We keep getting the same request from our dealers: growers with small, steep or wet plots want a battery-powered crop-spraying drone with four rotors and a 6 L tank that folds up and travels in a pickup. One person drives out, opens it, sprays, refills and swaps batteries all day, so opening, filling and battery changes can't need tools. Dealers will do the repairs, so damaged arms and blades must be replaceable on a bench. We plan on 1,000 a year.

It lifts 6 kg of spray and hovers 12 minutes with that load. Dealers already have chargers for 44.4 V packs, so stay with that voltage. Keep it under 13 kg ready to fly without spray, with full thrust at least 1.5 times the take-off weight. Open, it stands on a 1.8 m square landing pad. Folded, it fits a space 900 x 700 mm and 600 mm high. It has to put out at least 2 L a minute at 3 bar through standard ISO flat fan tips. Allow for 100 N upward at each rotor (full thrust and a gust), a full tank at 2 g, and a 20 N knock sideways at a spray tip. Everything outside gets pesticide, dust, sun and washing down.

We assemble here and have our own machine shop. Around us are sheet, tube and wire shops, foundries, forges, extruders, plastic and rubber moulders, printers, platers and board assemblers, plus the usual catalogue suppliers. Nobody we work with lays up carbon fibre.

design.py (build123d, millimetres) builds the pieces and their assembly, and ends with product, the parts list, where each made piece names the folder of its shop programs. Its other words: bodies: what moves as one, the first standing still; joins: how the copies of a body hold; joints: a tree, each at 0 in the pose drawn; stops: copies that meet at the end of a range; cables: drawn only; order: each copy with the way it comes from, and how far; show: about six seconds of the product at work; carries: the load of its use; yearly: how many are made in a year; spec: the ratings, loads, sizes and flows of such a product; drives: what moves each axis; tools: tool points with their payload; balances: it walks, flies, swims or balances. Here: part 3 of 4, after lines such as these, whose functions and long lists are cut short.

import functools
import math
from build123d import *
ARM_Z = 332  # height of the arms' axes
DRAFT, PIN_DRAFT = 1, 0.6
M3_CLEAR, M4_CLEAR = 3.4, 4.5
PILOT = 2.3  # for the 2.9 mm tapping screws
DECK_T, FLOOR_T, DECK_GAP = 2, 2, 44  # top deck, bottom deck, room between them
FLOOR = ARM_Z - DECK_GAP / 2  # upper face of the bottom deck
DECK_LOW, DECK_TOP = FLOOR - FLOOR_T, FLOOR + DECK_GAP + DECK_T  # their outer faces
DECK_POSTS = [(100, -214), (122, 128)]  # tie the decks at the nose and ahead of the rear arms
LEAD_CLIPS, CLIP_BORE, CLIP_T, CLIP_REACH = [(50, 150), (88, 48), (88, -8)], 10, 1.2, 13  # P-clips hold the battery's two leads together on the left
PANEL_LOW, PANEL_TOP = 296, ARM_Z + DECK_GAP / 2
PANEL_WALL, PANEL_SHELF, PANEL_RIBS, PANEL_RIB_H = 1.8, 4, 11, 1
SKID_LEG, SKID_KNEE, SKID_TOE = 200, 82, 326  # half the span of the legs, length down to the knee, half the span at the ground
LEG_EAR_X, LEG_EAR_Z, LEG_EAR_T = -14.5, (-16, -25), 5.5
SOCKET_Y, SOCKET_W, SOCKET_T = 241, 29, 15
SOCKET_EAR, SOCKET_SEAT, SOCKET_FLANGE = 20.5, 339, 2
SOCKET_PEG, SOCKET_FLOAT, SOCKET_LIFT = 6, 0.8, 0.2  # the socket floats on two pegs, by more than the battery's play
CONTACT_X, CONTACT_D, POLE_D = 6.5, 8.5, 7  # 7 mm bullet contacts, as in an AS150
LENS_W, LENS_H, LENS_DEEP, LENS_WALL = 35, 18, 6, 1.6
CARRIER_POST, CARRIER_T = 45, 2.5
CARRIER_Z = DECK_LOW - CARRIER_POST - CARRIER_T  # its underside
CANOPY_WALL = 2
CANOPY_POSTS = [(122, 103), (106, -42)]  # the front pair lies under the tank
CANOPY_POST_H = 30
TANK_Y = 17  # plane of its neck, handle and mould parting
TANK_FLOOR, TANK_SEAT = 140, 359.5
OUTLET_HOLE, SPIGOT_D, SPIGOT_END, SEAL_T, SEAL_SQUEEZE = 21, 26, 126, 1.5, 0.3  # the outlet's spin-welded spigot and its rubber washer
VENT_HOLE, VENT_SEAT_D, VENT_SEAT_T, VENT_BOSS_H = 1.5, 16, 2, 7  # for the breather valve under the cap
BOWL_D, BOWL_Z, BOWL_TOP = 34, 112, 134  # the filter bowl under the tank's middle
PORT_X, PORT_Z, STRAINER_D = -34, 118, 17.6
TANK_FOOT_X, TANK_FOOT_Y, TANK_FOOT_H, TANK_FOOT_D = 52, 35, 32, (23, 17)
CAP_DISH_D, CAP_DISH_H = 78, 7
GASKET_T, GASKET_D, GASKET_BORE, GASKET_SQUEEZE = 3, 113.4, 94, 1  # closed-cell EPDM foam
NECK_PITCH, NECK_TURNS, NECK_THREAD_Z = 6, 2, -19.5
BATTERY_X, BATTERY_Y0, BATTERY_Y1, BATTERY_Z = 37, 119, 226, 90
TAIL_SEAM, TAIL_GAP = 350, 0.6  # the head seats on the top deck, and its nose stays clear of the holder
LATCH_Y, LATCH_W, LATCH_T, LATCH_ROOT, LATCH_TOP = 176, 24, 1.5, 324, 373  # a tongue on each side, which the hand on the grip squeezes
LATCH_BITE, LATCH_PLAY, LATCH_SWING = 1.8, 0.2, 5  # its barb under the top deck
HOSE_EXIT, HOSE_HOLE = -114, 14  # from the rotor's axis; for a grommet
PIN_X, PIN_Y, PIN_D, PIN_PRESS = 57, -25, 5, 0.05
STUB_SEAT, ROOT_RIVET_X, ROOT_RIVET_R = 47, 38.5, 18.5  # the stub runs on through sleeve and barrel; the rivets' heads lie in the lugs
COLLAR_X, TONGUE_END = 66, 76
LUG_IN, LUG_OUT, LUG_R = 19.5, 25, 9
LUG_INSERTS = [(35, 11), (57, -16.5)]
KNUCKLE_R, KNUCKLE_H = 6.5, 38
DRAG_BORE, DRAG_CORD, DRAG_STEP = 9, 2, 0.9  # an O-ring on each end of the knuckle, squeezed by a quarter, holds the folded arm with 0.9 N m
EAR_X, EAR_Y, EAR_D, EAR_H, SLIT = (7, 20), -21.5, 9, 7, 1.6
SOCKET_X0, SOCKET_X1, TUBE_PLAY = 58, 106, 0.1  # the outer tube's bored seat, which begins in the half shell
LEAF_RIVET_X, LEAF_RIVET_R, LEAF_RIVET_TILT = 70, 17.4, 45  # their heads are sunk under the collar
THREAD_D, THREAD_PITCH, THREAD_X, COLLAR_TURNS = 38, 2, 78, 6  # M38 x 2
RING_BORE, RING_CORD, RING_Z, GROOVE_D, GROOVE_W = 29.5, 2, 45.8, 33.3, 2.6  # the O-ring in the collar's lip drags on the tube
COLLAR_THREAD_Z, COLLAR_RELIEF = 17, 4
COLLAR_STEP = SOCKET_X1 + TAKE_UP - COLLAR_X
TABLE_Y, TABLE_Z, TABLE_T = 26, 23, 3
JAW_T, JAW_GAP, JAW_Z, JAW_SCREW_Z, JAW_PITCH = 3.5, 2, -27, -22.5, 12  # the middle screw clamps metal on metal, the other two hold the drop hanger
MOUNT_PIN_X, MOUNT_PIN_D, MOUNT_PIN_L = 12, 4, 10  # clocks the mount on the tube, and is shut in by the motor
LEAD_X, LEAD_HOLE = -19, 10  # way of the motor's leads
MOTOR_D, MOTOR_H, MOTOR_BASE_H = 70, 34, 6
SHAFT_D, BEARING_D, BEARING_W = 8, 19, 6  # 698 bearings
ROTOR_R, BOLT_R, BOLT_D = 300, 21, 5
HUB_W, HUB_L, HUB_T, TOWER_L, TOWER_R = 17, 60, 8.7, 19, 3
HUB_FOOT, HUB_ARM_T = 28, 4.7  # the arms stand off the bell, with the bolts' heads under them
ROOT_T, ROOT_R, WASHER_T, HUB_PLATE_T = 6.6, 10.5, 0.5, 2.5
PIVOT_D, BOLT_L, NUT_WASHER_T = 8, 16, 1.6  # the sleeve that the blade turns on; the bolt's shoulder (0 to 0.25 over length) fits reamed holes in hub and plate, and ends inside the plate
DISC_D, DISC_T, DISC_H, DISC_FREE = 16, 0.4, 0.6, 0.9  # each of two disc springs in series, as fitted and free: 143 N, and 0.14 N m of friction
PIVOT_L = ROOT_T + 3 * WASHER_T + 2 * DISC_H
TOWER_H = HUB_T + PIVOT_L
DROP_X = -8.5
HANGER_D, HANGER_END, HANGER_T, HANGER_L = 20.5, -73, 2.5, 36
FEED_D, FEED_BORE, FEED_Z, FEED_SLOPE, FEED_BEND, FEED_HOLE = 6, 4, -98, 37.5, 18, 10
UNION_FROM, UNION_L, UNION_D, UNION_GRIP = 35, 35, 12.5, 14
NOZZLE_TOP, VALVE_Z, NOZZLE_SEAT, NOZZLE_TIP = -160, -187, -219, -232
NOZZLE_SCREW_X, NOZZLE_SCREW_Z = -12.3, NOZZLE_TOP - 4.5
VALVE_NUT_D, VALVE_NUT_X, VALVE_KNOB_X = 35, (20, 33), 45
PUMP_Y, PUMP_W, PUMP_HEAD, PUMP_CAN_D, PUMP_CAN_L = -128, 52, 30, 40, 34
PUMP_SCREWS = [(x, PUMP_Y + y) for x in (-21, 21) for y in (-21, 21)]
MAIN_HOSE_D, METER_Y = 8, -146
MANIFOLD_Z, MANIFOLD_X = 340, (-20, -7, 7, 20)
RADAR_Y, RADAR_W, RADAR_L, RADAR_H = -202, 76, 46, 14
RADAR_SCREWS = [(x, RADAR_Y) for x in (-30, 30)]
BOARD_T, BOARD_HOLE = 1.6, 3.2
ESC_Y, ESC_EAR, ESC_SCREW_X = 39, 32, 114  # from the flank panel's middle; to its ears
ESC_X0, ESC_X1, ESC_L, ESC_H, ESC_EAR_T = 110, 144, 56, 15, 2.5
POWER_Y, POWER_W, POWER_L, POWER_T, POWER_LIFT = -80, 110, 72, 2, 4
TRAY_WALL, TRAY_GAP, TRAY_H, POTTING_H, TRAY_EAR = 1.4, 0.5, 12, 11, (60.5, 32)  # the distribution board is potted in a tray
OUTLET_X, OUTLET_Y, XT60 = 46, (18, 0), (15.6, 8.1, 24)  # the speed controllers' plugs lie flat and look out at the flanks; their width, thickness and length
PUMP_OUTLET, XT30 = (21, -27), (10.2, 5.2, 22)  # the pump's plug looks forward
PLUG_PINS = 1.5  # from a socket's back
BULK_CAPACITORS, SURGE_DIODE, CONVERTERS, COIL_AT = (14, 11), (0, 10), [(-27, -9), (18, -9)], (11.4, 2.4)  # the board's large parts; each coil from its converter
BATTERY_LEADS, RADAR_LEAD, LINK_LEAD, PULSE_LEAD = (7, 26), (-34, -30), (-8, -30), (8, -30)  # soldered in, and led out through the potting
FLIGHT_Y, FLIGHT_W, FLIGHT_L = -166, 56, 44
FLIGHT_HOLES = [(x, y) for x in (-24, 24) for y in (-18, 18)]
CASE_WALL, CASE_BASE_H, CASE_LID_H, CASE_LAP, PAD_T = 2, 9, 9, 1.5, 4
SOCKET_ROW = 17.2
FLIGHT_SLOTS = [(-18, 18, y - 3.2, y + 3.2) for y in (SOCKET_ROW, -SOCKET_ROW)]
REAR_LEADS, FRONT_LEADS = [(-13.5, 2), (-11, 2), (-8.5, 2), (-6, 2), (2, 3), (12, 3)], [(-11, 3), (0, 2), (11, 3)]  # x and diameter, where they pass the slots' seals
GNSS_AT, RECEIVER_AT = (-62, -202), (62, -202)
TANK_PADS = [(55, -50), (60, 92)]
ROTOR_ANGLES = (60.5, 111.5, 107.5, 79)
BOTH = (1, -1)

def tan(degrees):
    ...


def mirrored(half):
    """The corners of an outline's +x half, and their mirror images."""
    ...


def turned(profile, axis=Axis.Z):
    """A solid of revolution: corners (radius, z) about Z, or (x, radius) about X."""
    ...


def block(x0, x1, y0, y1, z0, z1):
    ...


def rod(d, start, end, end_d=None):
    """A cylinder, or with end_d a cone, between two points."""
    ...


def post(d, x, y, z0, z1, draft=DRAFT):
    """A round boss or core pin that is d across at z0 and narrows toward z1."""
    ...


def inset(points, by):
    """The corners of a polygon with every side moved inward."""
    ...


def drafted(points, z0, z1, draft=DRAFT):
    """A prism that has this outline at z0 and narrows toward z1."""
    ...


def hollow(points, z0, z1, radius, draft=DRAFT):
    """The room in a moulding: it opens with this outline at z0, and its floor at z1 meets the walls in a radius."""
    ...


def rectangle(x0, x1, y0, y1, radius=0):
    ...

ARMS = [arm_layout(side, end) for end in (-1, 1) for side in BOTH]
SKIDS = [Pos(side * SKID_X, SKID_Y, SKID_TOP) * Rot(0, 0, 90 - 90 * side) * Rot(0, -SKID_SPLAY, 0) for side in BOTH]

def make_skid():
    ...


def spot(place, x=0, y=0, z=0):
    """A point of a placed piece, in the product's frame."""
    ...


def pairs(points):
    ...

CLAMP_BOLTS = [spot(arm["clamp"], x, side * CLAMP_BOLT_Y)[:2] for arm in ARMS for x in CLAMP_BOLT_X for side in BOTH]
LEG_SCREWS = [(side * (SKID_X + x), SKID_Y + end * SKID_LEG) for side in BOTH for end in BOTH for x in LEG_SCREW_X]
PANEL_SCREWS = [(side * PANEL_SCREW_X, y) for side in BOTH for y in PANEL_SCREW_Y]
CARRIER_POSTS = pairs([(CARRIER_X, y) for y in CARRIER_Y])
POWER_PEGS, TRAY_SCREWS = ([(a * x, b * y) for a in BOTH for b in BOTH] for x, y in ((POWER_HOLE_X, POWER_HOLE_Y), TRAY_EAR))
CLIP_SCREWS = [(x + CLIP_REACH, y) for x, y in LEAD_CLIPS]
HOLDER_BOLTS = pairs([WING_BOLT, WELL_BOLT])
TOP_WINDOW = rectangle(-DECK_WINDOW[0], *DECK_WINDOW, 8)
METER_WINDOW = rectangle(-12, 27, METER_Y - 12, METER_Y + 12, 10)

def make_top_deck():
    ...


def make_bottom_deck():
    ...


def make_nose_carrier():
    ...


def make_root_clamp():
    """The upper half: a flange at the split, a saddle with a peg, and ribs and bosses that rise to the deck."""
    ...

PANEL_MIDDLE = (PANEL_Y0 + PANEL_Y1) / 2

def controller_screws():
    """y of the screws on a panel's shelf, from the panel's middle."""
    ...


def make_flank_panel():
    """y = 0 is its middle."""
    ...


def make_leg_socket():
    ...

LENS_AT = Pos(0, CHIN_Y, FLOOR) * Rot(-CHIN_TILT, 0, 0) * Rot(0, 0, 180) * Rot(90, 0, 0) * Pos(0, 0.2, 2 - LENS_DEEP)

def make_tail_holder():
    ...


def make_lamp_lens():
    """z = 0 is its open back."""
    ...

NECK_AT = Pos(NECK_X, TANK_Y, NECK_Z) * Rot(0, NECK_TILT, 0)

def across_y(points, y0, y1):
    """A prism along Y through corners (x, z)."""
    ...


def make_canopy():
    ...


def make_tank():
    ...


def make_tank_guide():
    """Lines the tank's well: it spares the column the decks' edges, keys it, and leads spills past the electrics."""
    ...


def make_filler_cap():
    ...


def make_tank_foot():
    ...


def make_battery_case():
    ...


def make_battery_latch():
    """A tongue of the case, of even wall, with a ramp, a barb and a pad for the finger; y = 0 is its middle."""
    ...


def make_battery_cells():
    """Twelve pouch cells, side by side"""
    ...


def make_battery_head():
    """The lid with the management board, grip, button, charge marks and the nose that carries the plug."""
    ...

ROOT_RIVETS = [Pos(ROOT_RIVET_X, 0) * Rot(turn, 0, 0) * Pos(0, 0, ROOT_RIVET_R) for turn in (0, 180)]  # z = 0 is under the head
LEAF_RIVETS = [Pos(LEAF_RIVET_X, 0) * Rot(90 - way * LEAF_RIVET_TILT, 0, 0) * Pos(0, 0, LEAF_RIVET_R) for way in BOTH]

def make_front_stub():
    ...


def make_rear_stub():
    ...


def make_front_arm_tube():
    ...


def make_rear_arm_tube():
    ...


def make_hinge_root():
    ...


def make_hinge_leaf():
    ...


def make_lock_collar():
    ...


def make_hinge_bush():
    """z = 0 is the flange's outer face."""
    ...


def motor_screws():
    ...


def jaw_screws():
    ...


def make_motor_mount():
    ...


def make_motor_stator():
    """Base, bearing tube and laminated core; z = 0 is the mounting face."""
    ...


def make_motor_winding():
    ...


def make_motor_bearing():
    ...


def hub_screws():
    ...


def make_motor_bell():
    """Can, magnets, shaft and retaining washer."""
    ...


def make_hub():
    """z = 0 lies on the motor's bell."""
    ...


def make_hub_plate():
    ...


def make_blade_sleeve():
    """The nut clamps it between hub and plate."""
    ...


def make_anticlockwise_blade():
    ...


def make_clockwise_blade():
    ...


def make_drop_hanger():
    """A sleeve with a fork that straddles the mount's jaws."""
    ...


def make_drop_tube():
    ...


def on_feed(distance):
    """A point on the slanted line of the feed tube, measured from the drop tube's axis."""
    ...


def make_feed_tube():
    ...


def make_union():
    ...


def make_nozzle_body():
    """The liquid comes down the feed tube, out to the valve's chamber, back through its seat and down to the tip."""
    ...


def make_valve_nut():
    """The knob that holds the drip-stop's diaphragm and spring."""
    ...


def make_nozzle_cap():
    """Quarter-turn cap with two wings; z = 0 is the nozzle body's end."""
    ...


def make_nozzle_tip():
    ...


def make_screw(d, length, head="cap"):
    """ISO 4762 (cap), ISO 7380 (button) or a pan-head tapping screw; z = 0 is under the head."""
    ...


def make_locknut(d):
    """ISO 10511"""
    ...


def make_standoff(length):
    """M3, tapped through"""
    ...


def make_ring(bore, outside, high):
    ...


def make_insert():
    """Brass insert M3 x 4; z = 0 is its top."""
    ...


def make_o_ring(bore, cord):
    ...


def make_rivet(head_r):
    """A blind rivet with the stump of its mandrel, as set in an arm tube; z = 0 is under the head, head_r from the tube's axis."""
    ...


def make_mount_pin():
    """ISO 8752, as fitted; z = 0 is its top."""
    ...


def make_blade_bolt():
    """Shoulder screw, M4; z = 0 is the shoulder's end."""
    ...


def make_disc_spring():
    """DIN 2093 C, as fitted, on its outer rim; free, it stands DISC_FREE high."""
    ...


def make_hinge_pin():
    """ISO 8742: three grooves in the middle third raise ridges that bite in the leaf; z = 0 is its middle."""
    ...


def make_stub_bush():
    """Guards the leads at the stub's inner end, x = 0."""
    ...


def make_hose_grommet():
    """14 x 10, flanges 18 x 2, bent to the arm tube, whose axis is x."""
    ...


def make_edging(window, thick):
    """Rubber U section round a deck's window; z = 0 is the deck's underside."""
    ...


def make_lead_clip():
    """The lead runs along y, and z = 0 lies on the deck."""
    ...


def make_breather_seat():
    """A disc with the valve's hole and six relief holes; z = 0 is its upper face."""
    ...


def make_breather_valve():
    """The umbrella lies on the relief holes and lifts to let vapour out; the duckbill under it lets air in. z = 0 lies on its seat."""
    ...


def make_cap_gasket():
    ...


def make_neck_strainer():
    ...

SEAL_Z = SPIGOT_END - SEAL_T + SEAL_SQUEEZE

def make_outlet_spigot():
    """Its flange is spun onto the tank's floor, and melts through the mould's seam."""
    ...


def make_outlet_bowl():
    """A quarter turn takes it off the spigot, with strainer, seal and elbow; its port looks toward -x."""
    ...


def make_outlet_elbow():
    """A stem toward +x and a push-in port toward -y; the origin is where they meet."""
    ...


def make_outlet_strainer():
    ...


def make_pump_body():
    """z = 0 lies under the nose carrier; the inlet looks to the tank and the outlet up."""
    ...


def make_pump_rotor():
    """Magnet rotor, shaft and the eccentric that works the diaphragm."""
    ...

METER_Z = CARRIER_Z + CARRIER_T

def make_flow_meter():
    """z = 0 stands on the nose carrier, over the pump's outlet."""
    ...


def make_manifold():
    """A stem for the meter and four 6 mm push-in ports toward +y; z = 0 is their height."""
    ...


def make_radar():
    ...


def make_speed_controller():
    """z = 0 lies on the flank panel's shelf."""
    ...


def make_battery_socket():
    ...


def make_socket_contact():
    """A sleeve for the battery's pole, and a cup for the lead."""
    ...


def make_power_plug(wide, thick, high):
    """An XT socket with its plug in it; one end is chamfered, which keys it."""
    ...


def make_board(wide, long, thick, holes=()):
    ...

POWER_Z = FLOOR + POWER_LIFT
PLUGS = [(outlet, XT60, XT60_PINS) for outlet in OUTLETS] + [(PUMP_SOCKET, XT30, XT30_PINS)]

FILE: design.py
def make_distribution_board():
    poles = [(*spot(place, side * pitch / 2, PLUG_PINS)[:2], d) for place, _, (pitch, d) in PLUGS for side in BOTH] + [(x, y, 4.4) for x, y in pairs([BATTERY_LEADS])]
    with BuildPart() as board:
        add(make_board(POWER_W, POWER_L, POWER_T, POWER_PEGS))
        add([post(d, x, y, 0, POWER_T, 0) for x, y, d in poles], mode=Mode.SUBTRACT)
    return board.part


def tray_plan(wall):
    return inset(rectangle(-POWER_W / 2, POWER_W / 2, -POWER_L / 2, POWER_L / 2, 2), -TRAY_GAP - wall)


def tray_room():
    return hollow(tray_plan(0), TRAY_H, TRAY_WALL, TRAY_WALL / 2)


def tray_pegs():
    """They carry the board until the resin has set."""
    return [post(d, x, y, TRAY_WALL, z) for x, y in POWER_PEGS for d, z in ((5, POWER_LIFT), (BOARD_HOLE - 0.1, POWER_LIFT + POWER_T + 1))]


def tray_notches():
    """Where the plugs pass the wall."""
    sill = POWER_LIFT + POWER_T
    return [place * across_y(mirrored([(wide / 2 + 0.05, sill), (wide / 2 + 0.2, TRAY_H + 1)]), 0, long) for place, (wide, _, long), _ in PLUGS]

@functools.cache
def make_board_tray():
    """z = 0 lies on the deck, through which it is screwed from below."""
    with BuildPart() as tray:
        add(drafted(tray_plan(TRAY_WALL), 0, TRAY_H))
        for x, y in TRAY_SCREWS:
            add([post(6.4, x, y, 0, TRAY_H - 2), drafted(rectangle(x, math.copysign(POWER_W / 2, x), y - 1, y + 1), 0, TRAY_H - 3)])
        add(tray_room(), mode=Mode.SUBTRACT)
        add(tray_pegs())
        add([post(PILOT + 0.1, x, y, 0, TRAY_H - 3.2, PIN_DRAFT) for x, y in TRAY_SCREWS] + tray_notches(), mode=Mode.SUBTRACT)
    return tray.part


def make_potting():
    """Fills the tray to 5 mm over the board; only the plugs, the leads and the capacitors' vents stand out of it."""
    with BuildPart() as potting:
        add(tray_room())
        split(bisect_by=Plane.XY.offset(POTTING_H), keep=Keep.BOTTOM)
        add([Pos(0, 0, POWER_LIFT) * make_board(POWER_W, POWER_L, POWER_T), *tray_notches()], mode=Mode.SUBTRACT)
        add(tray_pegs() + [post(d, x, y, POWER_LIFT, TRAY_H, 0) for d, places in ((CLIP_BORE / 2, pairs([BATTERY_LEADS])), (3, [RADAR_LEAD, LINK_LEAD]), (2, [PULSE_LEAD])) for x, y in places], mode=Mode.SUBTRACT)
        parts = [(x, y, 10.6, 13, 10.5) for x, y in pairs([BULK_CAPACITORS])] + [(*SURGE_DIODE, 6.4, 9.6, 2.7)]
        parts += [part for x, y in CONVERTERS for part in ((x, y, 7, 5.2, 4.2), (x + COIL_AT[0], y + COIL_AT[1], 8.8, 8.4, 4.2))]
        add([Pos(x, y, POWER_LIFT + POWER_T) * block(-wide / 2, wide / 2, -long / 2, long / 2, 0, high) for x, y, wide, long, high in parts], mode=Mode.SUBTRACT)
    return potting.part


def make_flight_board():
    return make_board(FLIGHT_W, FLIGHT_L, BOARD_T, FLIGHT_HOLES)


def make_lamp_board():
    return make_board(LENS_W - 2, LENS_H - 0.8, BOARD_T)


def case_plan(wall):
    x, y = FLIGHT_W / 2 + 0.6 + CASE_WALL - wall, FLIGHT_L / 2 + 0.6 + CASE_WALL - wall
    return rectangle(-x, x, -y, y, 4 - wall)


def make_case_base():
    """z = 0 is the seam, on which the board lies."""
    with BuildPart() as base:
        add(drafted(case_plan(0), 0, -CASE_BASE_H))
        fillet(base.edges().group_by(Axis.Z)[0], 1.5 * CASE_WALL)
        add(drafted(case_plan(CASE_WALL / 2 + 0.05), 0, CASE_LAP))  # the lid laps over this lip and sheds water
        add(hollow(case_plan(CASE_WALL), CASE_LAP, CASE_WALL - CASE_BASE_H, CASE_WALL / 2), mode=Mode.SUBTRACT)
        add([post(6.2, x, y, CASE_WALL - CASE_BASE_H, 0) for x, y in FLIGHT_HOLES])
        add([post(PILOT + 0.1, x, y, 0, 1.1 - CASE_BASE_H, PIN_DRAFT) for x, y in FLIGHT_HOLES], mode=Mode.SUBTRACT)
    return base.part


def make_case_lid():
    """z = 0 is the seam."""
    with BuildPart() as lid:
        add(drafted(case_plan(0), 0, CASE_LID_H))
        add([hollow(case_plan(CASE_WALL), 0, CASE_LID_H - CASE_WALL, CASE_WALL / 2), drafted(case_plan(CASE_WALL / 2 - 0.05), 0, CASE_LAP + 0.1)], mode=Mode.SUBTRACT)
        add([post(6.2, x, y, CASE_LID_H - CASE_WALL, BOARD_T) for x, y in FLIGHT_HOLES])
        add([post(M3_CLEAR, x, y, 0, CASE_LID_H, PIN_DRAFT) for x, y in FLIGHT_HOLES], mode=Mode.SUBTRACT)
        add([drafted(rectangle(*slot, 1), CASE_LID_H + 1, CASE_LID_H - CASE_WALL - 1) for slot in FLIGHT_SLOTS], mode=Mode.SUBTRACT)
        add(drafted([(0, -8), (4, 2), (0, 0), (-4, 2)], CASE_LID_H + 0.1, CASE_LID_H - 0.3, 5), mode=Mode.SUBTRACT)  # arrow toward the nose
    return lid.part


def make_slot_seal(leads):
    """Foam that is stuck over a slot of the lid, and closes round the leads; a slit lets their plugs through."""
    x0, x1, y0, y1 = FLIGHT_SLOTS[0]
    with BuildPart() as seal:
        with BuildSketch():
            RectangleRounded(x1 - x0 + 5, y1 - y0 + 5, 2)
            for x, d in leads:
                with Locations((x, 0)):
                    Circle(d / 2, mode=Mode.SUBTRACT)
        extrude(amount=GASKET_T)
    return seal.part


def make_satellite_unit():
    with BuildPart() as unit:
        add(turned([(0, 0), (23, 0), (23, 10, 4), (0, 14)]))
    return unit.part


def make_receiver():
    with BuildPart() as receiver:
        add(drafted(rectangle(-22, 22, -15, 15, 3), 0, 12, 2))
        add([rod(5, (x, 14, 6), (x, 20, 6)) for x in (-12, 12)])
    return receiver.part


OVER = Rot(180, 0, 0)
TRAY_AT = Pos(0, POWER_Y, FLOOR)
PLUG_PLACES = [Pos(0, POWER_Y, POWER_Z + POWER_T + size[1] / 2) * place * Rot(-90, 0, 0) for place, size, _ in PLUGS]
FLIGHT_AT = Pos(0, FLIGHT_Y, DECK_TOP + PAD_T + CASE_BASE_H)
CAP_AT = NECK_AT * Pos(0, 0, GASKET_T - GASKET_SQUEEZE)
OUTLET_AT, ELBOW_AT = Pos(0, TANK_Y), Pos(PORT_X, TANK_Y, PORT_Z)
BREATHER_AT = CAP_AT * Pos(0, 0, VENT_SEAT_T + 0.3 - CAP_DISH_H - VENT_BOSS_H)
PUMP_AT = Pos(0, PUMP_Y, CARRIER_Z)
PANELS = [Pos(0, PANEL_MIDDLE) * Rot(0, 0, 90 - 90 * side) for side in BOTH]
LEG_SOCKETS = [skid * Pos(0, end * SKID_LEG) for skid in SKIDS for end in BOTH]
MOTORS = [arm["tip"] * Pos(0, 0, TABLE_Z) for arm in ARMS]
BELLS = [motor * Rot(0, 0, angle - arm["heading"]) for motor, arm, angle in zip(MOTORS, ARMS, ROTOR_ANGLES)]
HUBS = [bell * Pos(0, 0, MOTOR_H) for bell in BELLS]
BOLTS = [hub * Rot(0, 0, turn) * Pos(BOLT_R, 0, HUB_T) for hub in HUBS for turn in (0, 180)]
CLIPS = [Pos(x, y, FLOOR) for x, y in LEAD_CLIPS]
DROPS = [arm["tip"] * Pos(DROP_X, 0, 0) for arm in ARMS]
SPRAYS = [drop * Pos(0, 0, NOZZLE_SEAT) * Rot(0, 0, 90 - arm["heading"]) for drop, arm in zip(DROPS, ARMS)]  # each fan lies across the track

if __name__ == "__main__":
    def placed(piece, places):
        return [place * piece for place in places]

    def at_height(points, z, turn=Rot()):
        return [Pos(x, y, z) * turn for x, y in points]

    m3_nut, m4_nut, m3x6, m3x8 = make_locknut(3), make_locknut(4), make_screw(3, 6, "button"), make_screw(3, 8, "button")
    m3_washer, blade_washer, blade_z = make_ring(3.2, 7, 0.5), make_ring(PIVOT_D + 0.2, DISC_D, WASHER_T), WASHER_T + ROOT_T / 2
    socket_ears, ear_low = pairs([(SOCKET_EAR, SOCKET_Y)]), SOCKET_SEAT - SOCKET_FLANGE - SOCKET_LIFT
    union_at = Location(Plane(on_feed(UNION_FROM), z_dir=on_feed(1) - on_feed(0)))
    jaw_face = JAW_GAP / 2 + JAW_T
    ears = [arm["at"] * Pos(x, arm["hand"] * EAR_Y) for arm in ARMS for x in EAR_X]
    cheeks, jaws = ([arm["tip"] * Pos(x, 0, JAW_SCREW_Z) * Rot(-90, 0, 0) for arm in ARMS for x in xs] for xs in (jaw_screws()[::2], [DROP_X]))
    assembly = Compound(children=[
        Pos(0, 0, DECK_LOW) * make_bottom_deck(),  # Bottom deck-1
        Pos(0, 0, PANEL_TOP) * make_top_deck(),  # Top deck-1
        Pos(0, 0, DECK_LOW) * make_edging(METER_WINDOW, FLOOR_T),  # Bottom edging-1
        Pos(0, 0, PANEL_TOP) * make_edging(TOP_WINDOW, DECK_T),  # Top edging-1
        *placed(make_lead_clip(), CLIPS),  # Lead clip
        *placed(make_screw(4, 12, "button"), at_height(CLIP_SCREWS, DECK_LOW, OVER)),  # Clip screw
        *placed(make_ring(4.3, 9, 0.8), at_height(CLIP_SCREWS, FLOOR + 2 * CLIP_T + 0.2)),  # Clip washer
        *placed(m4_nut, at_height(CLIP_SCREWS, FLOOR + 2 * CLIP_T + 1)),  # Clip nut
        *placed(make_root_clamp(), [arm["clamp"] * turn for arm in ARMS for turn in (OVER, Rot())]),  # Root clamp
        *placed(make_screw(4, 55), at_height(CLAMP_BOLTS + HOLDER_BOLTS, DECK_TOP)),  # Deck bolt
        *placed(m4_nut, at_height(CLAMP_BOLTS + HOLDER_BOLTS, DECK_LOW, OVER)),  # Deck nut
        *placed(make_standoff(DECK_GAP), at_height(pairs(DECK_POSTS), FLOOR)),  # Deck post
        *placed(m3x8, at_height(pairs(DECK_POSTS), DECK_LOW, OVER) + at_height(pairs(DECK_POSTS), DECK_TOP)),  # Deck post screw
        *placed(make_flank_panel(), PANELS),  # Flank panel
        *placed(m3x6, at_height(PANEL_SCREWS, DECK_LOW, OVER) + at_height(PANEL_SCREWS, DECK_TOP)),  # Panel screw
        *placed(make_speed_controller(), [panel * Pos(0, way * ESC_Y, FLOOR + PANEL_SHELF) for panel in PANELS for way in BOTH]),  # Speed controller
        *placed(make_screw(3, 6), [panel * Pos(ESC_SCREW_X, y, FLOOR + PANEL_SHELF + ESC_EAR_T) for panel in PANELS for y in controller_screws()]),  # Controller screw
        *placed(make_leg_socket(), LEG_SOCKETS),  # Leg socket
        *placed(make_screw(4, 8, "button"), at_height(LEG_SCREWS, FLOOR)),  # Leg screw
        *placed(make_screw(3, 12), [socket * Pos(LEG_EAR_X, LEG_EAR_T + 0.9 - (10 - z - 2.75) * tan(DRAFT), z) * Rot(-90, 0, 0) for socket in LEG_SOCKETS for z in LEG_EAR_Z]),  # Skid screw
        *placed(make_skid(), SKIDS),  # Skid
        make_tail_holder(),  # Tail holder-1
        Pos(0, SOCKET_Y) * make_battery_socket(),  # Battery socket-1
        *placed(make_socket_contact(), at_height(pairs([(CONTACT_X, SOCKET_Y)]), 0)),  # Socket contact
        *placed(make_ring(3.2, 9, 0.8), at_height(socket_ears, ear_low, OVER)),  # Socket washer
        *placed(make_screw(2.9, 9.5, "pan"), at_height(socket_ears, ear_low - 0.8, OVER)),  # Socket screw
        LENS_AT * make_lamp_lens(),  # Lamp lens-1
        LENS_AT * Pos(0, LENS_H / 2, -BOARD_T) * make_lamp_board(),  # Lamp board-1
        TRAY_AT * make_board_tray(),  # Board tray-1
        *placed(make_screw(2.9, 9.5, "pan"), [TRAY_AT * Pos(x, y, -FLOOR_T) * OVER for x, y in TRAY_SCREWS]),  # Board screw
        Pos(0, POWER_Y, POWER_Z) * make_distribution_board(),  # Distribution board-1
        *placed(make_power_plug(*XT60), PLUG_PLACES[:4]),  # Motor plug
        PLUG_PLACES[4] * make_power_plug(*XT30),  # Pump plug-1
        TRAY_AT * make_potting(),  # Potting-1
        *placed(make_standoff(CARRIER_POST), at_height(CARRIER_POSTS, METER_Z)),  # Carrier post
        *placed(m3x8, at_height(CARRIER_POSTS, FLOOR) + at_height(CARRIER_POSTS, CARRIER_Z, OVER)),  # Carrier screw
        Pos(0, 0, CARRIER_Z) * make_nose_carrier(),  # Nose carrier-1
        PUMP_AT * make_pump_body(),  # Pump body-1
        PUMP_AT * make_pump_rotor(),  # Pump rotor-1
        Pos(0, RADAR_Y, CARRIER_Z) * make_radar(),  # Radar-1
        *placed(make_screw(3, 10, "button"), at_height(PUMP_SCREWS + RADAR_SCREWS, METER_Z)),  # Pump screw
        Pos(0, METER_Y, METER_Z) * make_flow_meter(),  # Flow meter-1
        Pos(0, METER_Y, MANIFOLD_Z) * make_manifold(),  # Manifold-1
        *placed(make_ring(0, 12, PAD_T), [Pos(x * 0.8, FLIGHT_Y + y * 0.8, DECK_TOP) for x, y in FLIGHT_HOLES]),  # Damping pad
        FLIGHT_AT * make_case_base(),  # Case base-1
        FLIGHT_AT * make_flight_board(),  # Flight board-1
        FLIGHT_AT * make_case_lid(),  # Case lid-1
        *placed(make_screw(2.9, 16, "pan"), [FLIGHT_AT * Pos(x, y, CASE_LID_H) for x, y in FLIGHT_HOLES]),  # Case screw
        FLIGHT_AT * Pos(0, SOCKET_ROW, CASE_LID_H) * make_slot_seal(REAR_LEADS),  # Rear slot seal-1
        FLIGHT_AT * Pos(0, -SOCKET_ROW, CASE_LID_H) * make_slot_seal(FRONT_LEADS),  # Front slot seal-1
        Pos(*GNSS_AT, DECK_TOP) * make_satellite_unit(),  # Satellite unit-1
        Pos(*RECEIVER_AT, DECK_TOP) * make_receiver(),  # Receiver-1
        *placed(make_standoff(CANOPY_POST_H), at_height(pairs(CANOPY_POSTS), DECK_TOP)),  # Canopy post
        *placed(m3x8, at_height(pairs(CANOPY_POSTS), PANEL_TOP, OVER) + at_height(pairs(CANOPY_POSTS), DECK_TOP + CANOPY_POST_H + CANOPY_WALL)),  # Canopy screw
        make_canopy(),  # Canopy-1
        *placed(make_ring(0, 10, TANK_SEAT - DECK_TOP), at_height(pairs(TANK_PADS), DECK_TOP)),  # Tank pad
        make_tank_guide(),  # Tank guide-1
        make_tank(),  # Tank-1
        *placed(make_tank_foot(), [Pos(a * TANK_FOOT_X, TANK_Y + b * TANK_FOOT_Y, TANK_FLOOR) for a in BOTH for b in BOTH]),  # Tank foot
        OUTLET_AT * make_outlet_spigot(),  # Outlet spigot-1
        OUTLET_AT * make_outlet_bowl(),  # Outlet bowl-1
        ELBOW_AT * make_outlet_elbow(),  # Outlet elbow-1
        OUTLET_AT * Pos(0, 0, SEAL_Z) * make_ring(OUTLET_HOLE - 1, SPIGOT_D - 0.2, SEAL_T),  # Outlet seal-1
        OUTLET_AT * Pos(0, 0, SEAL_Z) * make_outlet_strainer(),  # Outlet strainer-1
        NECK_AT * Pos(0, 0, 0.05) * make_neck_strainer(),  # Neck strainer-1
        CAP_AT * make_filler_cap(),  # Filler cap-1
        CAP_AT * Pos(0, 0, -GASKET_T) * make_cap_gasket(),  # Cap gasket-1
        BREATHER_AT * make_breather_seat(),  # Breather seat-1
        BREATHER_AT * make_breather_valve(),  # Breather valve-1
        make_battery_case(),  # Battery case-1
        *placed(make_battery_latch(), [Pos(0, LATCH_Y) * Rot(0, 0, turn) for turn in (0, 180)]),  # Battery latch
        make_battery_cells(),  # Battery cells-1
        make_battery_head(),  # Battery head-1
        *placed(make_ring(0, POLE_D, 15), at_height(pairs([(CONTACT_X, SOCKET_Y)]), TAIL_SEAM - 9)),  # Battery pole
        *placed(make_front_stub(), [arm["clamp"] for arm in ARMS[:2]]),  # Front stub
        *placed(make_rear_stub(), [arm["clamp"] for arm in ARMS[2:]]),  # Rear stub
        *placed(make_stub_bush(), [arm["clamp"] for arm in ARMS]),  # Stub bush
        *placed(make_hinge_root(), [arm["hinge"] for arm in ARMS]),  # Hinge root
        *placed(make_hinge_bush(), [arm["hinge"] * Pos(PIN_X, PIN_Y) * turn * Pos(0, 0, LUG_OUT) for arm in ARMS for turn in (Rot(), OVER)]),  # Hinge bush
        *placed(make_insert(), [arm["at"] * Pos(x, arm["hand"] * y, LUG_OUT) for arm in ARMS for x, y in LUG_INSERTS]),  # Hinge insert
        *placed(make_rivet(ROOT_RIVET_R), [arm["at"] * rivet for arm in ARMS for rivet in ROOT_RIVETS]),  # Root rivet
        *placed(m3_washer, [ear * turn * Pos(0, 0, EAR_H) for ear in ears for turn in (Rot(), OVER)]),  # Hinge washer
        *placed(make_screw(3, 20), [ear * Pos(0, 0, EAR_H + 0.5) for ear in ears]),  # Hinge screw
        *placed(m3_nut, [ear * OVER * Pos(0, 0, EAR_H + 0.5) for ear in ears]),  # Hinge nut
        *placed(make_hinge_leaf(), [arm["hinge"] for arm in ARMS]),  # Hinge leaf
        *placed(make_hinge_pin(), [arm["at"] * Pos(PIN_X, arm["hand"] * PIN_Y) for arm in ARMS]),  # Hinge pin
        *placed(make_o_ring(DRAG_BORE, DRAG_CORD), [arm["at"] * Pos(PIN_X, arm["hand"] * PIN_Y, way * (KNUCKLE_H / 2 - DRAG_STEP + 0.75 * DRAG_CORD / 2)) for arm in ARMS for way in BOTH]),  # Drag ring
        *placed(make_rivet(LEAF_RIVET_R), [arm["hinge"] * rivet for arm in ARMS for rivet in LEAF_RIVETS]),  # Leaf rivet
        *placed(make_o_ring(RING_BORE, RING_CORD), [arm["at"] * Pos(COLLAR_X + RING_Z, 0) * Rot(0, 90, 0) for arm in ARMS]),  # Collar ring
        *placed(make_lock_collar(), [arm["at"] * Pos(COLLAR_X, 0) * Rot(0, 90, 0) for arm in ARMS]),  # Lock collar
        *placed(make_front_arm_tube(), [arm["at"] * Pos(SOCKET_X0, 0) for arm in ARMS[:2]]),  # Front arm tube
        *placed(make_rear_arm_tube(), [arm["at"] * Pos(SOCKET_X0, 0) for arm in ARMS[2:]]),  # Rear arm tube
        *placed(make_hose_grommet(), [arm["tip"] * Pos(HOSE_EXIT, 0) for arm in ARMS]),  # Hose grommet
        *placed(make_motor_mount(), [arm["tip"] for arm in ARMS]),  # Motor mount
        *placed(make_mount_pin(), [motor * Pos(MOUNT_PIN_X, 0, -0.2) for motor in MOTORS]),  # Mount pin
        *placed(make_screw(3, 14), [jaw * Pos(0, 0, jaw_face) for jaw in jaws]),  # Jaw screw
        *placed(m3_nut, [jaw * OVER * Pos(0, 0, jaw_face) for jaw in jaws]),  # Jaw nut
        *placed(m3_washer, [cheek * turn * Pos(0, 0, jaw_face + HANGER_T) for cheek in cheeks for turn in (Rot(), OVER)]),  # Hanger washer
        *placed(make_screw(3, 20), [cheek * Pos(0, 0, jaw_face + HANGER_T + 0.5) for cheek in cheeks]),  # Hanger screw
        *placed(m3_nut, [cheek * OVER * Pos(0, 0, jaw_face + HANGER_T + 0.5) for cheek in cheeks]),  # Hanger nut
        *placed(make_motor_stator(), MOTORS),  # Motor stator
        *placed(make_motor_winding(), MOTORS),  # Motor winding
        *placed(make_motor_bearing(), [motor * Pos(0, 0, z) for motor in MOTORS for z in (3, 28 - BEARING_W)]),  # Motor bearing
        *placed(make_ring(LEAD_HOLE - 2, LEAD_HOLE, 15), [motor * Pos(LEAD_X, 0, -11) for motor in MOTORS]),  # Motor grommet
        *placed(make_motor_bell(), BELLS),  # Motor bell
        *placed(make_screw(3, 8), [motor * Pos(x, y, -TABLE_T) * OVER for motor in MOTORS for x, y in motor_screws()]),  # Motor screw
        *placed(make_hub(), HUBS),  # Hub
        *placed(make_hub_plate(), [hub * Pos(0, 0, TOWER_H) for hub in HUBS]),  # Hub plate
        *placed(make_screw(3, 25, "button"), [hub * Pos(x, y, TOWER_H + HUB_PLATE_T) for hub in HUBS for x, y in hub_screws()]),  # Hub screw
        *placed(make_blade_bolt(), [bolt * Pos(0, 0, BOLT_L - HUB_ARM_T) * OVER for bolt in BOLTS]),  # Blade bolt
        *placed(make_blade_sleeve(), BOLTS),  # Blade sleeve
        *placed(blade_washer, [bolt * Pos(0, 0, z) for bolt in BOLTS for z in (0, WASHER_T + ROOT_T)]),  # Blade washer
        *placed(make_ring(PIVOT_D + 0.1, 14, WASHER_T), [bolt * Pos(0, 0, 2 * WASHER_T + ROOT_T) for bolt in BOLTS]),  # Friction washer
        *placed(make_disc_spring(), [bolt * Pos(0, 0, PIVOT_L - DISC_H) * turn for bolt in BOLTS for turn in (OVER, Rot())]),  # Disc spring
        *placed(make_ring(4.3, 12, NUT_WASHER_T), [bolt * Pos(0, 0, PIVOT_L + HUB_PLATE_T) for bolt in BOLTS]),  # Nut washer
        *placed(m4_nut, [bolt * Pos(0, 0, PIVOT_L + HUB_PLATE_T + NUT_WASHER_T) for bolt in BOLTS]),  # Blade nut
        *placed(make_anticlockwise_blade(), [bolt * Pos(0, 0, blade_z) for bolt in BOLTS[2:6]]),  # Anticlockwise blade
        *placed(make_clockwise_blade(), [bolt * Pos(0, 0, blade_z) for bolt in BOLTS[:2] + BOLTS[6:]]),  # Clockwise blade
        *placed(make_drop_hanger(), DROPS),  # Drop hanger
        *placed(make_drop_tube(), DROPS),  # Drop tube
        *placed(make_feed_tube(), DROPS),  # Feed tube
        *placed(make_union(), [drop * union_at for drop in DROPS]),  # Union
        *placed(make_nozzle_body(), DROPS),  # Nozzle body
        *placed(make_screw(3, 8, "button"), [drop * Pos(NOZZLE_SCREW_X, 4, NOZZLE_SCREW_Z) * Rot(-90, 0, 0) for drop in DROPS]),  # Nozzle screw
        *placed(make_valve_nut(), [drop * Pos(0, 0, VALVE_Z) for drop in DROPS]),  # Valve nut
        *placed(make_nozzle_tip(), SPRAYS),  # Nozzle tip
        *placed(make_nozzle_cap(), SPRAYS),  # Nozzle cap
    ])


def made(name, material, finish, **more):
    return {name: {"folder": name.lower().replace(" ", "_"), "material": material, "finish": finish, **more}}


def bought(name, sold_as, material=None, finish=None, grams=None, **more):
    facts = {"material": material, "finish": finish, "grams": grams}
    return {name: {"bought": sold_as, **{key: value for key, value in facts.items() if value}, **more}}


def thread(male, d, pitch, start, end):
    return {"male": male, "d": d, "pitch": pitch, "from": list(start), "to": list(end)}


def tapped(points, z0, z1):
    return [thread(False, 3, 0.5, (x, y, z0), (x, y, z1)) for x, y in points]


def standoff(name, length):
    return bought(name, f"hexagon standoff M3 x {length}, female-female, 5.5 across flats, aluminium", "aluminium", "#1c1c1e paint", round(0.055 * length, 2), threads=tapped([(0, 0)], 0, length))


LAMINATE, NYLON, BLACK, GREEN = "#222326 plastic", "#28292b plastic", "#1a1a1c plastic", "#1fa35c plastic"
ANODISED, DEEP_BLACK, POWDER = "#2a2b2e anodised aluminium", "#1c1c1e anodised aluminium", "#2a2b2e paint"
STEEL = dict(finish="blackened steel")  # screws in tapped metal are set with threadlocker; those of the hinges, hangers and clips have washers and lock nuts
RUBBER = ("rubber", "black rubber")
MOTOR = "brushless outrunner motor 6215, 150 KV, 48 V, 1800 W, 8 mm shaft in two 698 bearings"
PUMP = "brushless motor 48 V 40 W with controller and diaphragm pump head, 3.5 L/min, 4 bar"
BATTERY = "lithium polymer battery 12S 44.4 V 16 Ah, 15 C, with fuse, protection board, thermistor, switch and two squeeze latches"
SOCKET = "anti-spark power socket with 7 mm contacts, 70 A, 150 A peak, with floating flange"
NOZZLE = "spray nozzle body for 16 mm tube, with diaphragm drip stop 0.7 bar, quarter-turn cap and 110-015 flat fan tip"
OUTLET = "tank outlet filter: HDPE spin-weld spigot, quarter-turn bowl with sealing ring and 80 mesh strainer, self-closing 8 mm push-in elbow"
BREATHER = "umbrella and duckbill vent and pressure relief valve, FKM on a 16 mm PP seat, opens at 5 mbar inward and 50 mbar outward"
SLOT_SEAL = "self-adhesive closed-cell EPDM foam pad, 3 thick, pierced and slit"
RIVET = "blind rivet 4 x 8, dome, aluminium, grip 3 to 5"
PIECES = {
    **made("Bottom deck", "aluminium 7075-T6", DEEP_BLACK), **made("Top deck", "aluminium 7075-T6", DEEP_BLACK),
    **made("Nose carrier", "phenolic laminate", LAMINATE), **made("Drop tube", "phenolic laminate", LAMINATE),
    **made("Root clamp", "aluminium A380", POWDER),
    **made("Flank panel", "aluminium 6063-T6", ANODISED),
    **made("Leg socket", "aluminium A380", POWDER),
    **made("Skid", "aluminium 6061-T6", DEEP_BLACK),
    **made("Tail holder", "PA6-GF30 V0", NYLON),
    **made("Lamp lens", "PC", "#a6f04a plastic"),
    **made("Lamp board", "FR4", "green"), **made("Distribution board", "FR4", "green"), **made("Flight board", "FR4", "green"),
    **made("Board tray", "ABS V0", BLACK), **made("Case base", "ABS", BLACK), **made("Case lid", "ABS", BLACK),
    **made("Canopy", "ASA", "#0a6cf0 plastic"),
    **made("Tank", "HDPE", "#e4e4e4 plastic"),
    **made("Tank foot", "HDPE", BLACK), **made("Tank guide", "PP", NYLON),
    **made("Filler cap", "PP", "#dcdcdc plastic"),
    **made("Cap gasket", "foam", "black rubber"),
    **made("Front stub", "aluminium 7075-T6", DEEP_BLACK), **made("Rear stub", "aluminium 7075-T6", DEEP_BLACK),
    **made("Front arm tube", "aluminium 7075-T6", DEEP_BLACK), **made("Rear arm tube", "aluminium 7075-T6", DEEP_BLACK),
    **made("Hinge root", "PA6-GF30", NYLON),
    **made("Hinge leaf", "PA6-GF30", NYLON, threads=[thread(True, THREAD_D, THREAD_PITCH, (THREAD_X, 0, 0), (SOCKET_X1 - 1, 0, 0))]),
    **made("Lock collar", "PA6-GF30", NYLON, threads=[thread(False, THREAD_D, THREAD_PITCH, (0, 0, COLLAR_THREAD_Z), (0, 0, COLLAR_STEP - COLLAR_RELIEF))]),
    **made("Hinge bush", "brass C360", "brass"),

    **made("Motor mount", "aluminium 6063-T6", ANODISED),
    **made("Hub", "aluminium 6061-T6", "#55575b anodised aluminium"), **made("Hub plate", "aluminium 7075-T6", "#8a8c90 anodised aluminium"),
    **made("Anticlockwise blade", "PA6-GF30", NYLON), **made("Clockwise blade", "PA6-GF30", NYLON),
    **made("Blade sleeve", "stainless steel 303", "steel"),
    **made("Drop hanger", "PA6-GF30", NYLON),
    **bought("Deck bolt", "ISO4762 M4x55", **STEEL), **bought("Deck nut", "ISO10511 M4", **STEEL), **bought("Leg screw", "ISO7380 M4x8", **STEEL),
    **bought("Clip screw", "ISO7380 M4x12", **STEEL), **bought("Clip washer", "ISO7089 M4"), **bought("Clip nut", "ISO10511 M4"),
    **bought("Deck post screw", "ISO7380 M3x8", **STEEL), **bought("Carrier screw", "ISO7380 M3x8", **STEEL), **bought("Pump screw", "ISO7380 M3x10", **STEEL), **bought("Canopy screw", "ISO7380 M3x8", **STEEL),
    **bought("Panel screw", "ISO7380 M3x6", **STEEL), **bought("Hub screw", "ISO7380 M3x25", **STEEL),
    **bought("Controller screw", "ISO4762 M3x6"), **bought("Skid screw", "ISO4762 M3x12", **STEEL), **bought("Motor screw", "ISO4762 M3x8", **STEEL),
    **bought("Hinge screw", "ISO4762 M3x20", **STEEL), **bought("Hinge washer", "ISO7089 M3", **STEEL), **bought("Hinge nut", "ISO10511 M3", **STEEL),
    **bought("Hanger screw", "ISO4762 M3x20", **STEEL), **bought("Hanger washer", "ISO7089 M3", **STEEL), **bought("Hanger nut", "ISO10511 M3", **STEEL),
    **bought("Jaw screw", "ISO4762 M3x14", **STEEL), **bought("Jaw nut", "ISO10511 M3", **STEEL),
    **bought("Socket screw", "TAPPING 2.9x9.5"), **bought("Socket washer", "large washer ISO7093 M3, 3.2 x 9 x 0.8, stainless A2", "stainless steel", "steel", 0.35), **bought("Board screw", "TAPPING 2.9x9.5"), **bought("Case screw", "TAPPING 2.9x16"),
    **bought("Hinge pin", "centre-grooved pin ISO 8742 5 x 50, stainless A2", "stainless steel", "steel", 7.7), **bought("Hinge insert", "INSERT M3x4"), **bought("Collar ring", f"ORING {RING_BORE}x{RING_CORD}"),
    **bought("Drag ring", f"ORING {DRAG_BORE}x{DRAG_CORD}"), **bought("Mount pin", "slotted spring pin ISO 8752 4 x 10, stainless A2", "stainless steel", "steel", 0.6),
    **bought("Root rivet", RIVET, "aluminium", "#1c1c1e paint", 0.7, set=True), **bought("Leaf rivet", RIVET, "aluminium", "#1c1c1e paint", 0.7, set=True),
    **standoff("Deck post", DECK_GAP), **standoff("Carrier post", CARRIER_POST), **standoff("Canopy post", CANOPY_POST_H),
    **bought("Blade bolt", "shoulder screw 5 x 16, M4, 12.9", "steel", "blackened steel", 4.9, threads=[thread(True, 4, 0.7, (0, 0, -2), (0, 0, -8))]),
    **bought("Blade nut", "ISO10511 M4", **STEEL), **bought("Nut washer", "thick washer DIN 7349 M4, 4.3 x 12 x 1.6", "steel", "blackened steel", 1.2),
    **bought("Blade washer", "ptfe washer 8.2 x 16 x 0.5", "PTFE", "#c8c8c8 plastic", 0.16),
    **bought("Friction washer", "shim DIN 988 8 x 14 x 0.5, stainless A2", "stainless steel", "steel", 0.4),
    **bought("Disc spring", "disc spring DIN 2093 C, 16 x 8.2 x 0.4, free height 0.9, 154 N, stainless", "stainless spring steel 301", "steel", 0.47, flexible=True),
    **bought("Hose grommet", "rubber grommet for a 14 mm hole, 14 x 10, 1.5 mm panel", *RUBBER, 1.06, flexible=True),
    **bought("Stub bush", "rubber cable bush for the end of a 30 x 1.2 tube", *RUBBER, 2),
    **bought("Top edging", "rubber edging, U section for 2 mm sheet, 230 long", *RUBBER, 2.9, flexible=True),
    **bought("Bottom edging", "rubber edging, U section for 2 mm sheet, 110 long", *RUBBER, 1.4, flexible=True),
    **bought("Lead clip", "nylon P-clip 10 mm, 10 wide, M4, black", "PA6", BLACK, 0.85, flexible=True),
    **bought("Breather valve", BREATHER, "rubber FKM", "black rubber", 0.3), **bought("Breather seat", BREATHER, "PP", "white plastic", 0.35),
    **bought("Potting", "two-part polyurethane potting resin, flame retardant, Shore A 70", "TPU", "black rubber", 70),
    **bought("Rear slot seal", SLOT_SEAL, "foam", "black rubber", 0.2), **bought("Front slot seal", SLOT_SEAL, "foam", "black rubber", 0.2),
    **bought("Tank pad", "self-adhesive rubber pad 10 x 3.5", *RUBBER, 0.35),
    **bought("Damping pad", "self-adhesive foam damping pad 12 x 4", "foam", "#505050 plastic", 0.1),
    **bought("Motor stator", MOTOR, "aluminium", ANODISED, 135, threads=tapped(motor_screws(), 0, MOTOR_BASE_H)),
    **bought("Motor winding", MOTOR, "copper", "copper", 75),
    **bought("Motor bearing", MOTOR, "steel", "steel", 7),
    **bought("Motor grommet", MOTOR, *RUBBER, 0.5),
    **bought("Motor bell", MOTOR, "aluminium", ANODISED, 125, threads=tapped(hub_screws(), MOTOR_H, 28.6)),
    **bought("Speed controller", "field-oriented brushless speed controller 12S, 60 A, with current sensing and its limit set to 40 A, potted", "aluminium", "#3a3c40 paint", 62),
    **bought("Pump body", PUMP, "PP", NYLON, 290, threads=tapped([(x, y - PUMP_Y) for x, y in PUMP_SCREWS], 0, -8)),
    **bought("Pump rotor", PUMP, "steel", "steel", 60),
    **bought("Flow meter", "turbine flow meter 0.2 to 6 L/min, 5 V pulses, push-in ends", "acetal", BLACK, 35),
    **bought("Manifold", "push-in manifold, 8 mm stem to four 6 mm ports, 10 bar", "acetal", BLACK, 14),
    **bought("Radar", "24 GHz height radar, 12 V 1.5 W, IP67", "PC", NYLON, 70, threads=tapped([(x, 0) for x, _ in RADAR_SCREWS], 0, -8)),
    **bought("Satellite unit", "satellite receiver with compass, 5 V 0.5 W", "ABS", BLACK, 35),
    **bought("Receiver", "2.4 GHz radio receiver with telemetry, 5 V 1 W", "ABS", BLACK, 20),
    **bought("Battery socket", SOCKET, "PA6", "#f0b400 plastic", 10), **bought("Socket contact", SOCKET, "brass", "brass", 6),
    **bought("Motor plug", "XT60PW right-angle socket and XT60 plug, 60 A", "PA6", "#f0b400 plastic", 7),
    **bought("Pump plug", "XT30PW right-angle socket and XT30 plug, 30 A", "PA6", "#f0b400 plastic", 2),
    **bought("Battery case", BATTERY, "PC", "#303134 plastic", 300), **bought("Battery cells", BATTERY, "lithium polymer", "aluminium", 3600), **bought("Battery head", BATTERY, "PC", "#38393c plastic", 260),
    **bought("Battery pole", BATTERY, "brass", "brass", 5), **bought("Battery latch", BATTERY, "PC", "#303134 plastic", 2.3, flexible=True),
    **bought("Outlet spigot", OUTLET, "HDPE", "#e4e4e4 plastic", 4, threads=[thread(True, SPIGOT_D, 2, (0, 0, SPIGOT_END), (0, 0, BOWL_TOP + 2))]),
    **bought("Outlet bowl", OUTLET, "PP", "#e4e4e4 plastic", 11, threads=[thread(False, SPIGOT_D, 2, (0, 0, SPIGOT_END), (0, 0, BOWL_TOP))]),
    **bought("Outlet elbow", OUTLET, "acetal", BLACK, 6),
    **bought("Outlet seal", OUTLET, "rubber FKM", "black rubber", 0.3),
    **bought("Outlet strainer", OUTLET, "acetal", "white plastic", 4),
    **bought("Neck strainer", "tank filler basket, 88 mm, 50 mesh", "PP", "white plastic", 12),
    **bought("Feed tube", "polyurethane hose 6 x 4", "TPU", "#e6e6e6 plastic", 2.5, tube=FEED_D),
    **bought("Union", "push-in union, 6 mm, 10 bar", "acetal", BLACK, 4),
    **bought("Nozzle body", NOZZLE, "PP", NYLON, 17, threads=[thread(True, 22, 1.5, (-VALVE_NUT_X[0] - 0.5, 0, VALVE_Z), (-VALVE_NUT_X[0] - 8, 0, VALVE_Z)), thread(True, 19, 2, (0, 0, NOZZLE_SEAT), (0, 0, NOZZLE_SEAT + 10)),
                                                              thread(False, 3, 0.5, (NOZZLE_SCREW_X, -0.5, NOZZLE_SCREW_Z), (NOZZLE_SCREW_X, -4, NOZZLE_SCREW_Z))]),
    **bought("Valve nut", NOZZLE, "PP", NYLON, 10, threads=[thread(False, 22, 1.5, (-VALVE_NUT_X[0] - 0.5, 0, 0), (-VALVE_NUT_X[0] - 8, 0, 0))]),
    **bought("Nozzle cap", NOZZLE, "PP", GREEN, 6, threads=[thread(False, 19, 2, (0, 0, 0), (0, 0, 10))]),
    **bought("Nozzle tip", NOZZLE, "acetal", GREEN, 1.5), **bought("Nozzle screw", "ISO7380 M3x8", **STEEL),
}


def some(name, first, last=None):
    return [f"{name}-{n}" for n in range(first, (last or first) + 1)]


def of_arm(k, name, each=1):
    """The copies of a piece that arm k has."""
    if name in ("stub", "arm tube"):
        return [f"{'Rear' if k > 1 else 'Front'} {name}-{k % 2 + 1}"]
    if name == "blade":
        return some("Anticlockwise blade" if ARMS[k]["hand"] > 0 else "Clockwise blade", k // 2 * 2 + 1, k // 2 * 2 + 2)
    return some(name, k * each + 1, (k + 1) * each)


def way(place, x=0, y=0, z=0):
    """A direction of a placed piece, in the product's frame."""
    return [round(v, 5) for v in (place * Pos(x, y, z)).position - place.position]


def put(copies, source=(0, 0, 1), travel=60):
    return {"put": copies, "from": list(source), "travel": travel}


def group(name, first, *steps):
    return {"group": name, "steps": [{"put": first}, *steps]}


ABOVE, BELOW = (0, 0, 1), (0, 0, -1)
BATTERY_PARTS = ["Battery case-1", "Battery cells-1", "Battery head-1", *some("Battery pole", 1, 2)]
BOWL_PARTS, BREATHER_PARTS = ["Outlet bowl-1", "Outlet elbow-1", "Outlet seal-1", "Outlet strainer-1"], ["Breather seat-1", "Breather valve-1"]
LATCHES = [{"name": f"{name} latch", "type": "hinge", "on": "battery", "moves": f"{name} latch", "at": [side * (BATTERY_X + LATCH_T / 2), LATCH_Y, LATCH_ROOT], "axis": [0, -side, 0], "range": [0, LATCH_SWING], "flexes": copy}
           for name, side, copy in zip(("left", "right"), BOTH, some("Battery latch", 1, 2))]
BODIES = {"frame": ["Bottom deck-1"], "tank": ["Tank-1", *some("Tank foot", 1, 4), "Outlet spigot-1", *BOWL_PARTS, "Neck strainer-1"],
          "cap": ["Filler cap-1", "Cap gasket-1", *BREATHER_PARTS], "battery": BATTERY_PARTS, **{latch["moves"]: [latch["flexes"]] for latch in LATCHES}, "pump rotor": ["Pump rotor-1"]}
JOINTS = [
    {"name": "tank lift", "type": "slide", "on": "frame", "moves": "tank", "at": [0, TANK_Y, ARM_Z], "axis": ABOVE, "range": [0, 260], "comes_out": True},  # the hose is first pulled from the self-closing elbow
    {"name": "filler cap", "type": "screw", "on": "tank", "moves": "cap", "at": spot(NECK_AT), "axis": way(NECK_AT, z=1), "pitch": NECK_PITCH, "range": [0, 1440], "comes_out": True, "holds_by": ["Cap gasket-1", "Tank-1"]},
    {"name": "battery slide", "type": "slide", "on": "frame", "moves": "battery", "at": [0, (BATTERY_Y0 + BATTERY_Y1) / 2, ARM_Z], "axis": ABOVE, "range": [0, 273], "comes_out": True,
     "after": {latch["name"]: LATCH_SWING for latch in LATCHES}, "holds_by": "hand"},  # let go, it falls back to its seat, where the latches catch
    *LATCHES,
    {"name": "pump", "type": "hinge", "on": "frame", "moves": "pump rotor", "at": spot(PUMP_AT, z=-PUMP_HEAD), "axis": ABOVE},
]
STOPS = [{"joint": "tank lift", "at": 0, "between": ["Tank-1", "Tank pad-1"]}, {"joint": "battery slide", "at": 0, "between": ["Battery head-1", "Top deck-1"]}]
DRIVES = [{"joint": "pump", "by": ["Pump body-1", "Pump rotor-1"], "rated": 0.1, "peak": 0.2, "speed": 21000, "brake": False}]
JOINS = [
    *[[copy, "Tank-1", "weld"] for copy in (*some("Tank foot", 1, 4), "Outlet spigot-1")], ["Neck strainer-1", "Tank-1", "rests"], ["Cap gasket-1", "Filler cap-1", "press"], ["Breather seat-1", "Filler cap-1", "press"],
    *[["Potting-1", copy, "glue"] for copy in ("Board tray-1", "Distribution board-1")], *[[f"{end} slot seal-1", "Case lid-1", "glue"] for end in ("Front", "Rear")],
    *[[copy, "Top deck-1", "glue"] for copy in (*some("Tank pad", 1, 4), *some("Damping pad", 1, 4), "Satellite unit-1", "Receiver-1")],  # adhesive tape, which peels off
    *[[copy, "Case base-1", "glue"] for copy in some("Damping pad", 1, 4)],
    *[[copy, "Distribution board-1", "solder"] for copy in (*some("Motor plug", 1, 4), "Pump plug-1")],  # only the socket is soldered, and the plug pulls out of it
    *[[copy, "Battery case-1", "weld"] for copy in ("Battery head-1", *some("Battery latch", 1, 2))], ["Battery cells-1", "Battery case-1", "glue"],
    *[[f"{metal}-{n}", body, "press"] for metal, body in (("Battery pole", "Battery head-1"), ("Socket contact", "Battery socket-1")) for n in (1, 2)],
    ["Lamp lens-1", "Tail holder-1", "glue"], ["Lamp board-1", "Lamp lens-1", "glue"],
    ["Flow meter-1", "Pump body-1", "press"], ["Manifold-1", "Flow meter-1", "press"],  # push-in ports, whose collets grip and whose O-rings seal
    *[[f"Leg socket-{n + 1}", f"Skid-{n // 2 + 1}", "clamp"] for n in range(4)],
]
ORDER = [
    {"put": ["Bottom deck-1"]},
    put(some("Leg socket", 1, 4), BELOW), put(some("Leg screw", 1, 8)), put(["Bottom edging-1"], travel=8),
    put(some("Clip screw", 1, 3), BELOW), put(some("Lead clip", 1, 3)), put(some("Clip washer", 1, 3)), put(some("Clip nut", 1, 3)),
    put(some("Deck post", 1, 4)), put(some("Deck post screw", 1, 4), BELOW), put(["Tank guide-1"]),
    put(some("Carrier post", 1, 6), BELOW), put(some("Carrier screw", 1, 6)),
    group("distribution", ["Distribution board-1"], put([*some("Motor plug", 1, 4), "Pump plug-1"]), put(["Board tray-1"], BELOW), {"put": ["Potting-1"], "in_place": "poured"}), put(["@distribution"]), put(some("Board screw", 1, 4), BELOW),
    group("nose", ["Nose carrier-1"], put(["Pump body-1", "Pump rotor-1"], BELOW), put(["Radar-1"], BELOW), put(some("Pump screw", 1, 6)), put(["Flow meter-1"])),
    put(["@nose"], BELOW, 90), put(some("Carrier screw", 7, 12), BELOW), put(["Manifold-1"]),
    group("lamp", ["Lamp lens-1"], put(["Lamp board-1"], way(LENS_AT, z=-1))),
    group("tail", ["Tail holder-1"], put(["Battery socket-1", *some("Socket contact", 1, 2)], BELOW), put(some("Socket washer", 1, 2), BELOW), put(some("Socket screw", 1, 2), BELOW), put(["@lamp"], way(LENS_AT, z=1), 20)), put(["@tail"]),
    put([f"Root clamp-{n}" for n in (1, 3, 5, 7)]), put(some("Front stub", 1, 2) + some("Rear stub", 1, 2)), put([f"Root clamp-{n}" for n in (2, 4, 6, 8)]),
    *[put([f"Stub bush-{k + 1}"], way(arm["at"], x=-1), 12) for k, arm in enumerate(ARMS)],
    group("upper deck", ["Top deck-1"], put(["Top edging-1"], travel=8), put(some("Canopy post", 1, 4) + some("Tank pad", 1, 4)), put(some("Canopy screw", 1, 4), BELOW)), put(["@upper deck"]),
    put(some("Deck bolt", 1, 20) + some("Deck post screw", 5, 8), travel=70), put(some("Deck nut", 1, 20), BELOW, 10),
    *[step for n, skid in enumerate(SKIDS) for step in (put([f"Skid-{n + 1}"], way(skid, z=-1)), put(some("Skid screw", 4 * n + 1, 4 * n + 4), way(skid, y=1), 20))],
]
STOWED, UNLOCKED, FRONT_FOLDED, REAR_FOLDED, SPUN = {}, {}, {}, {}, {}
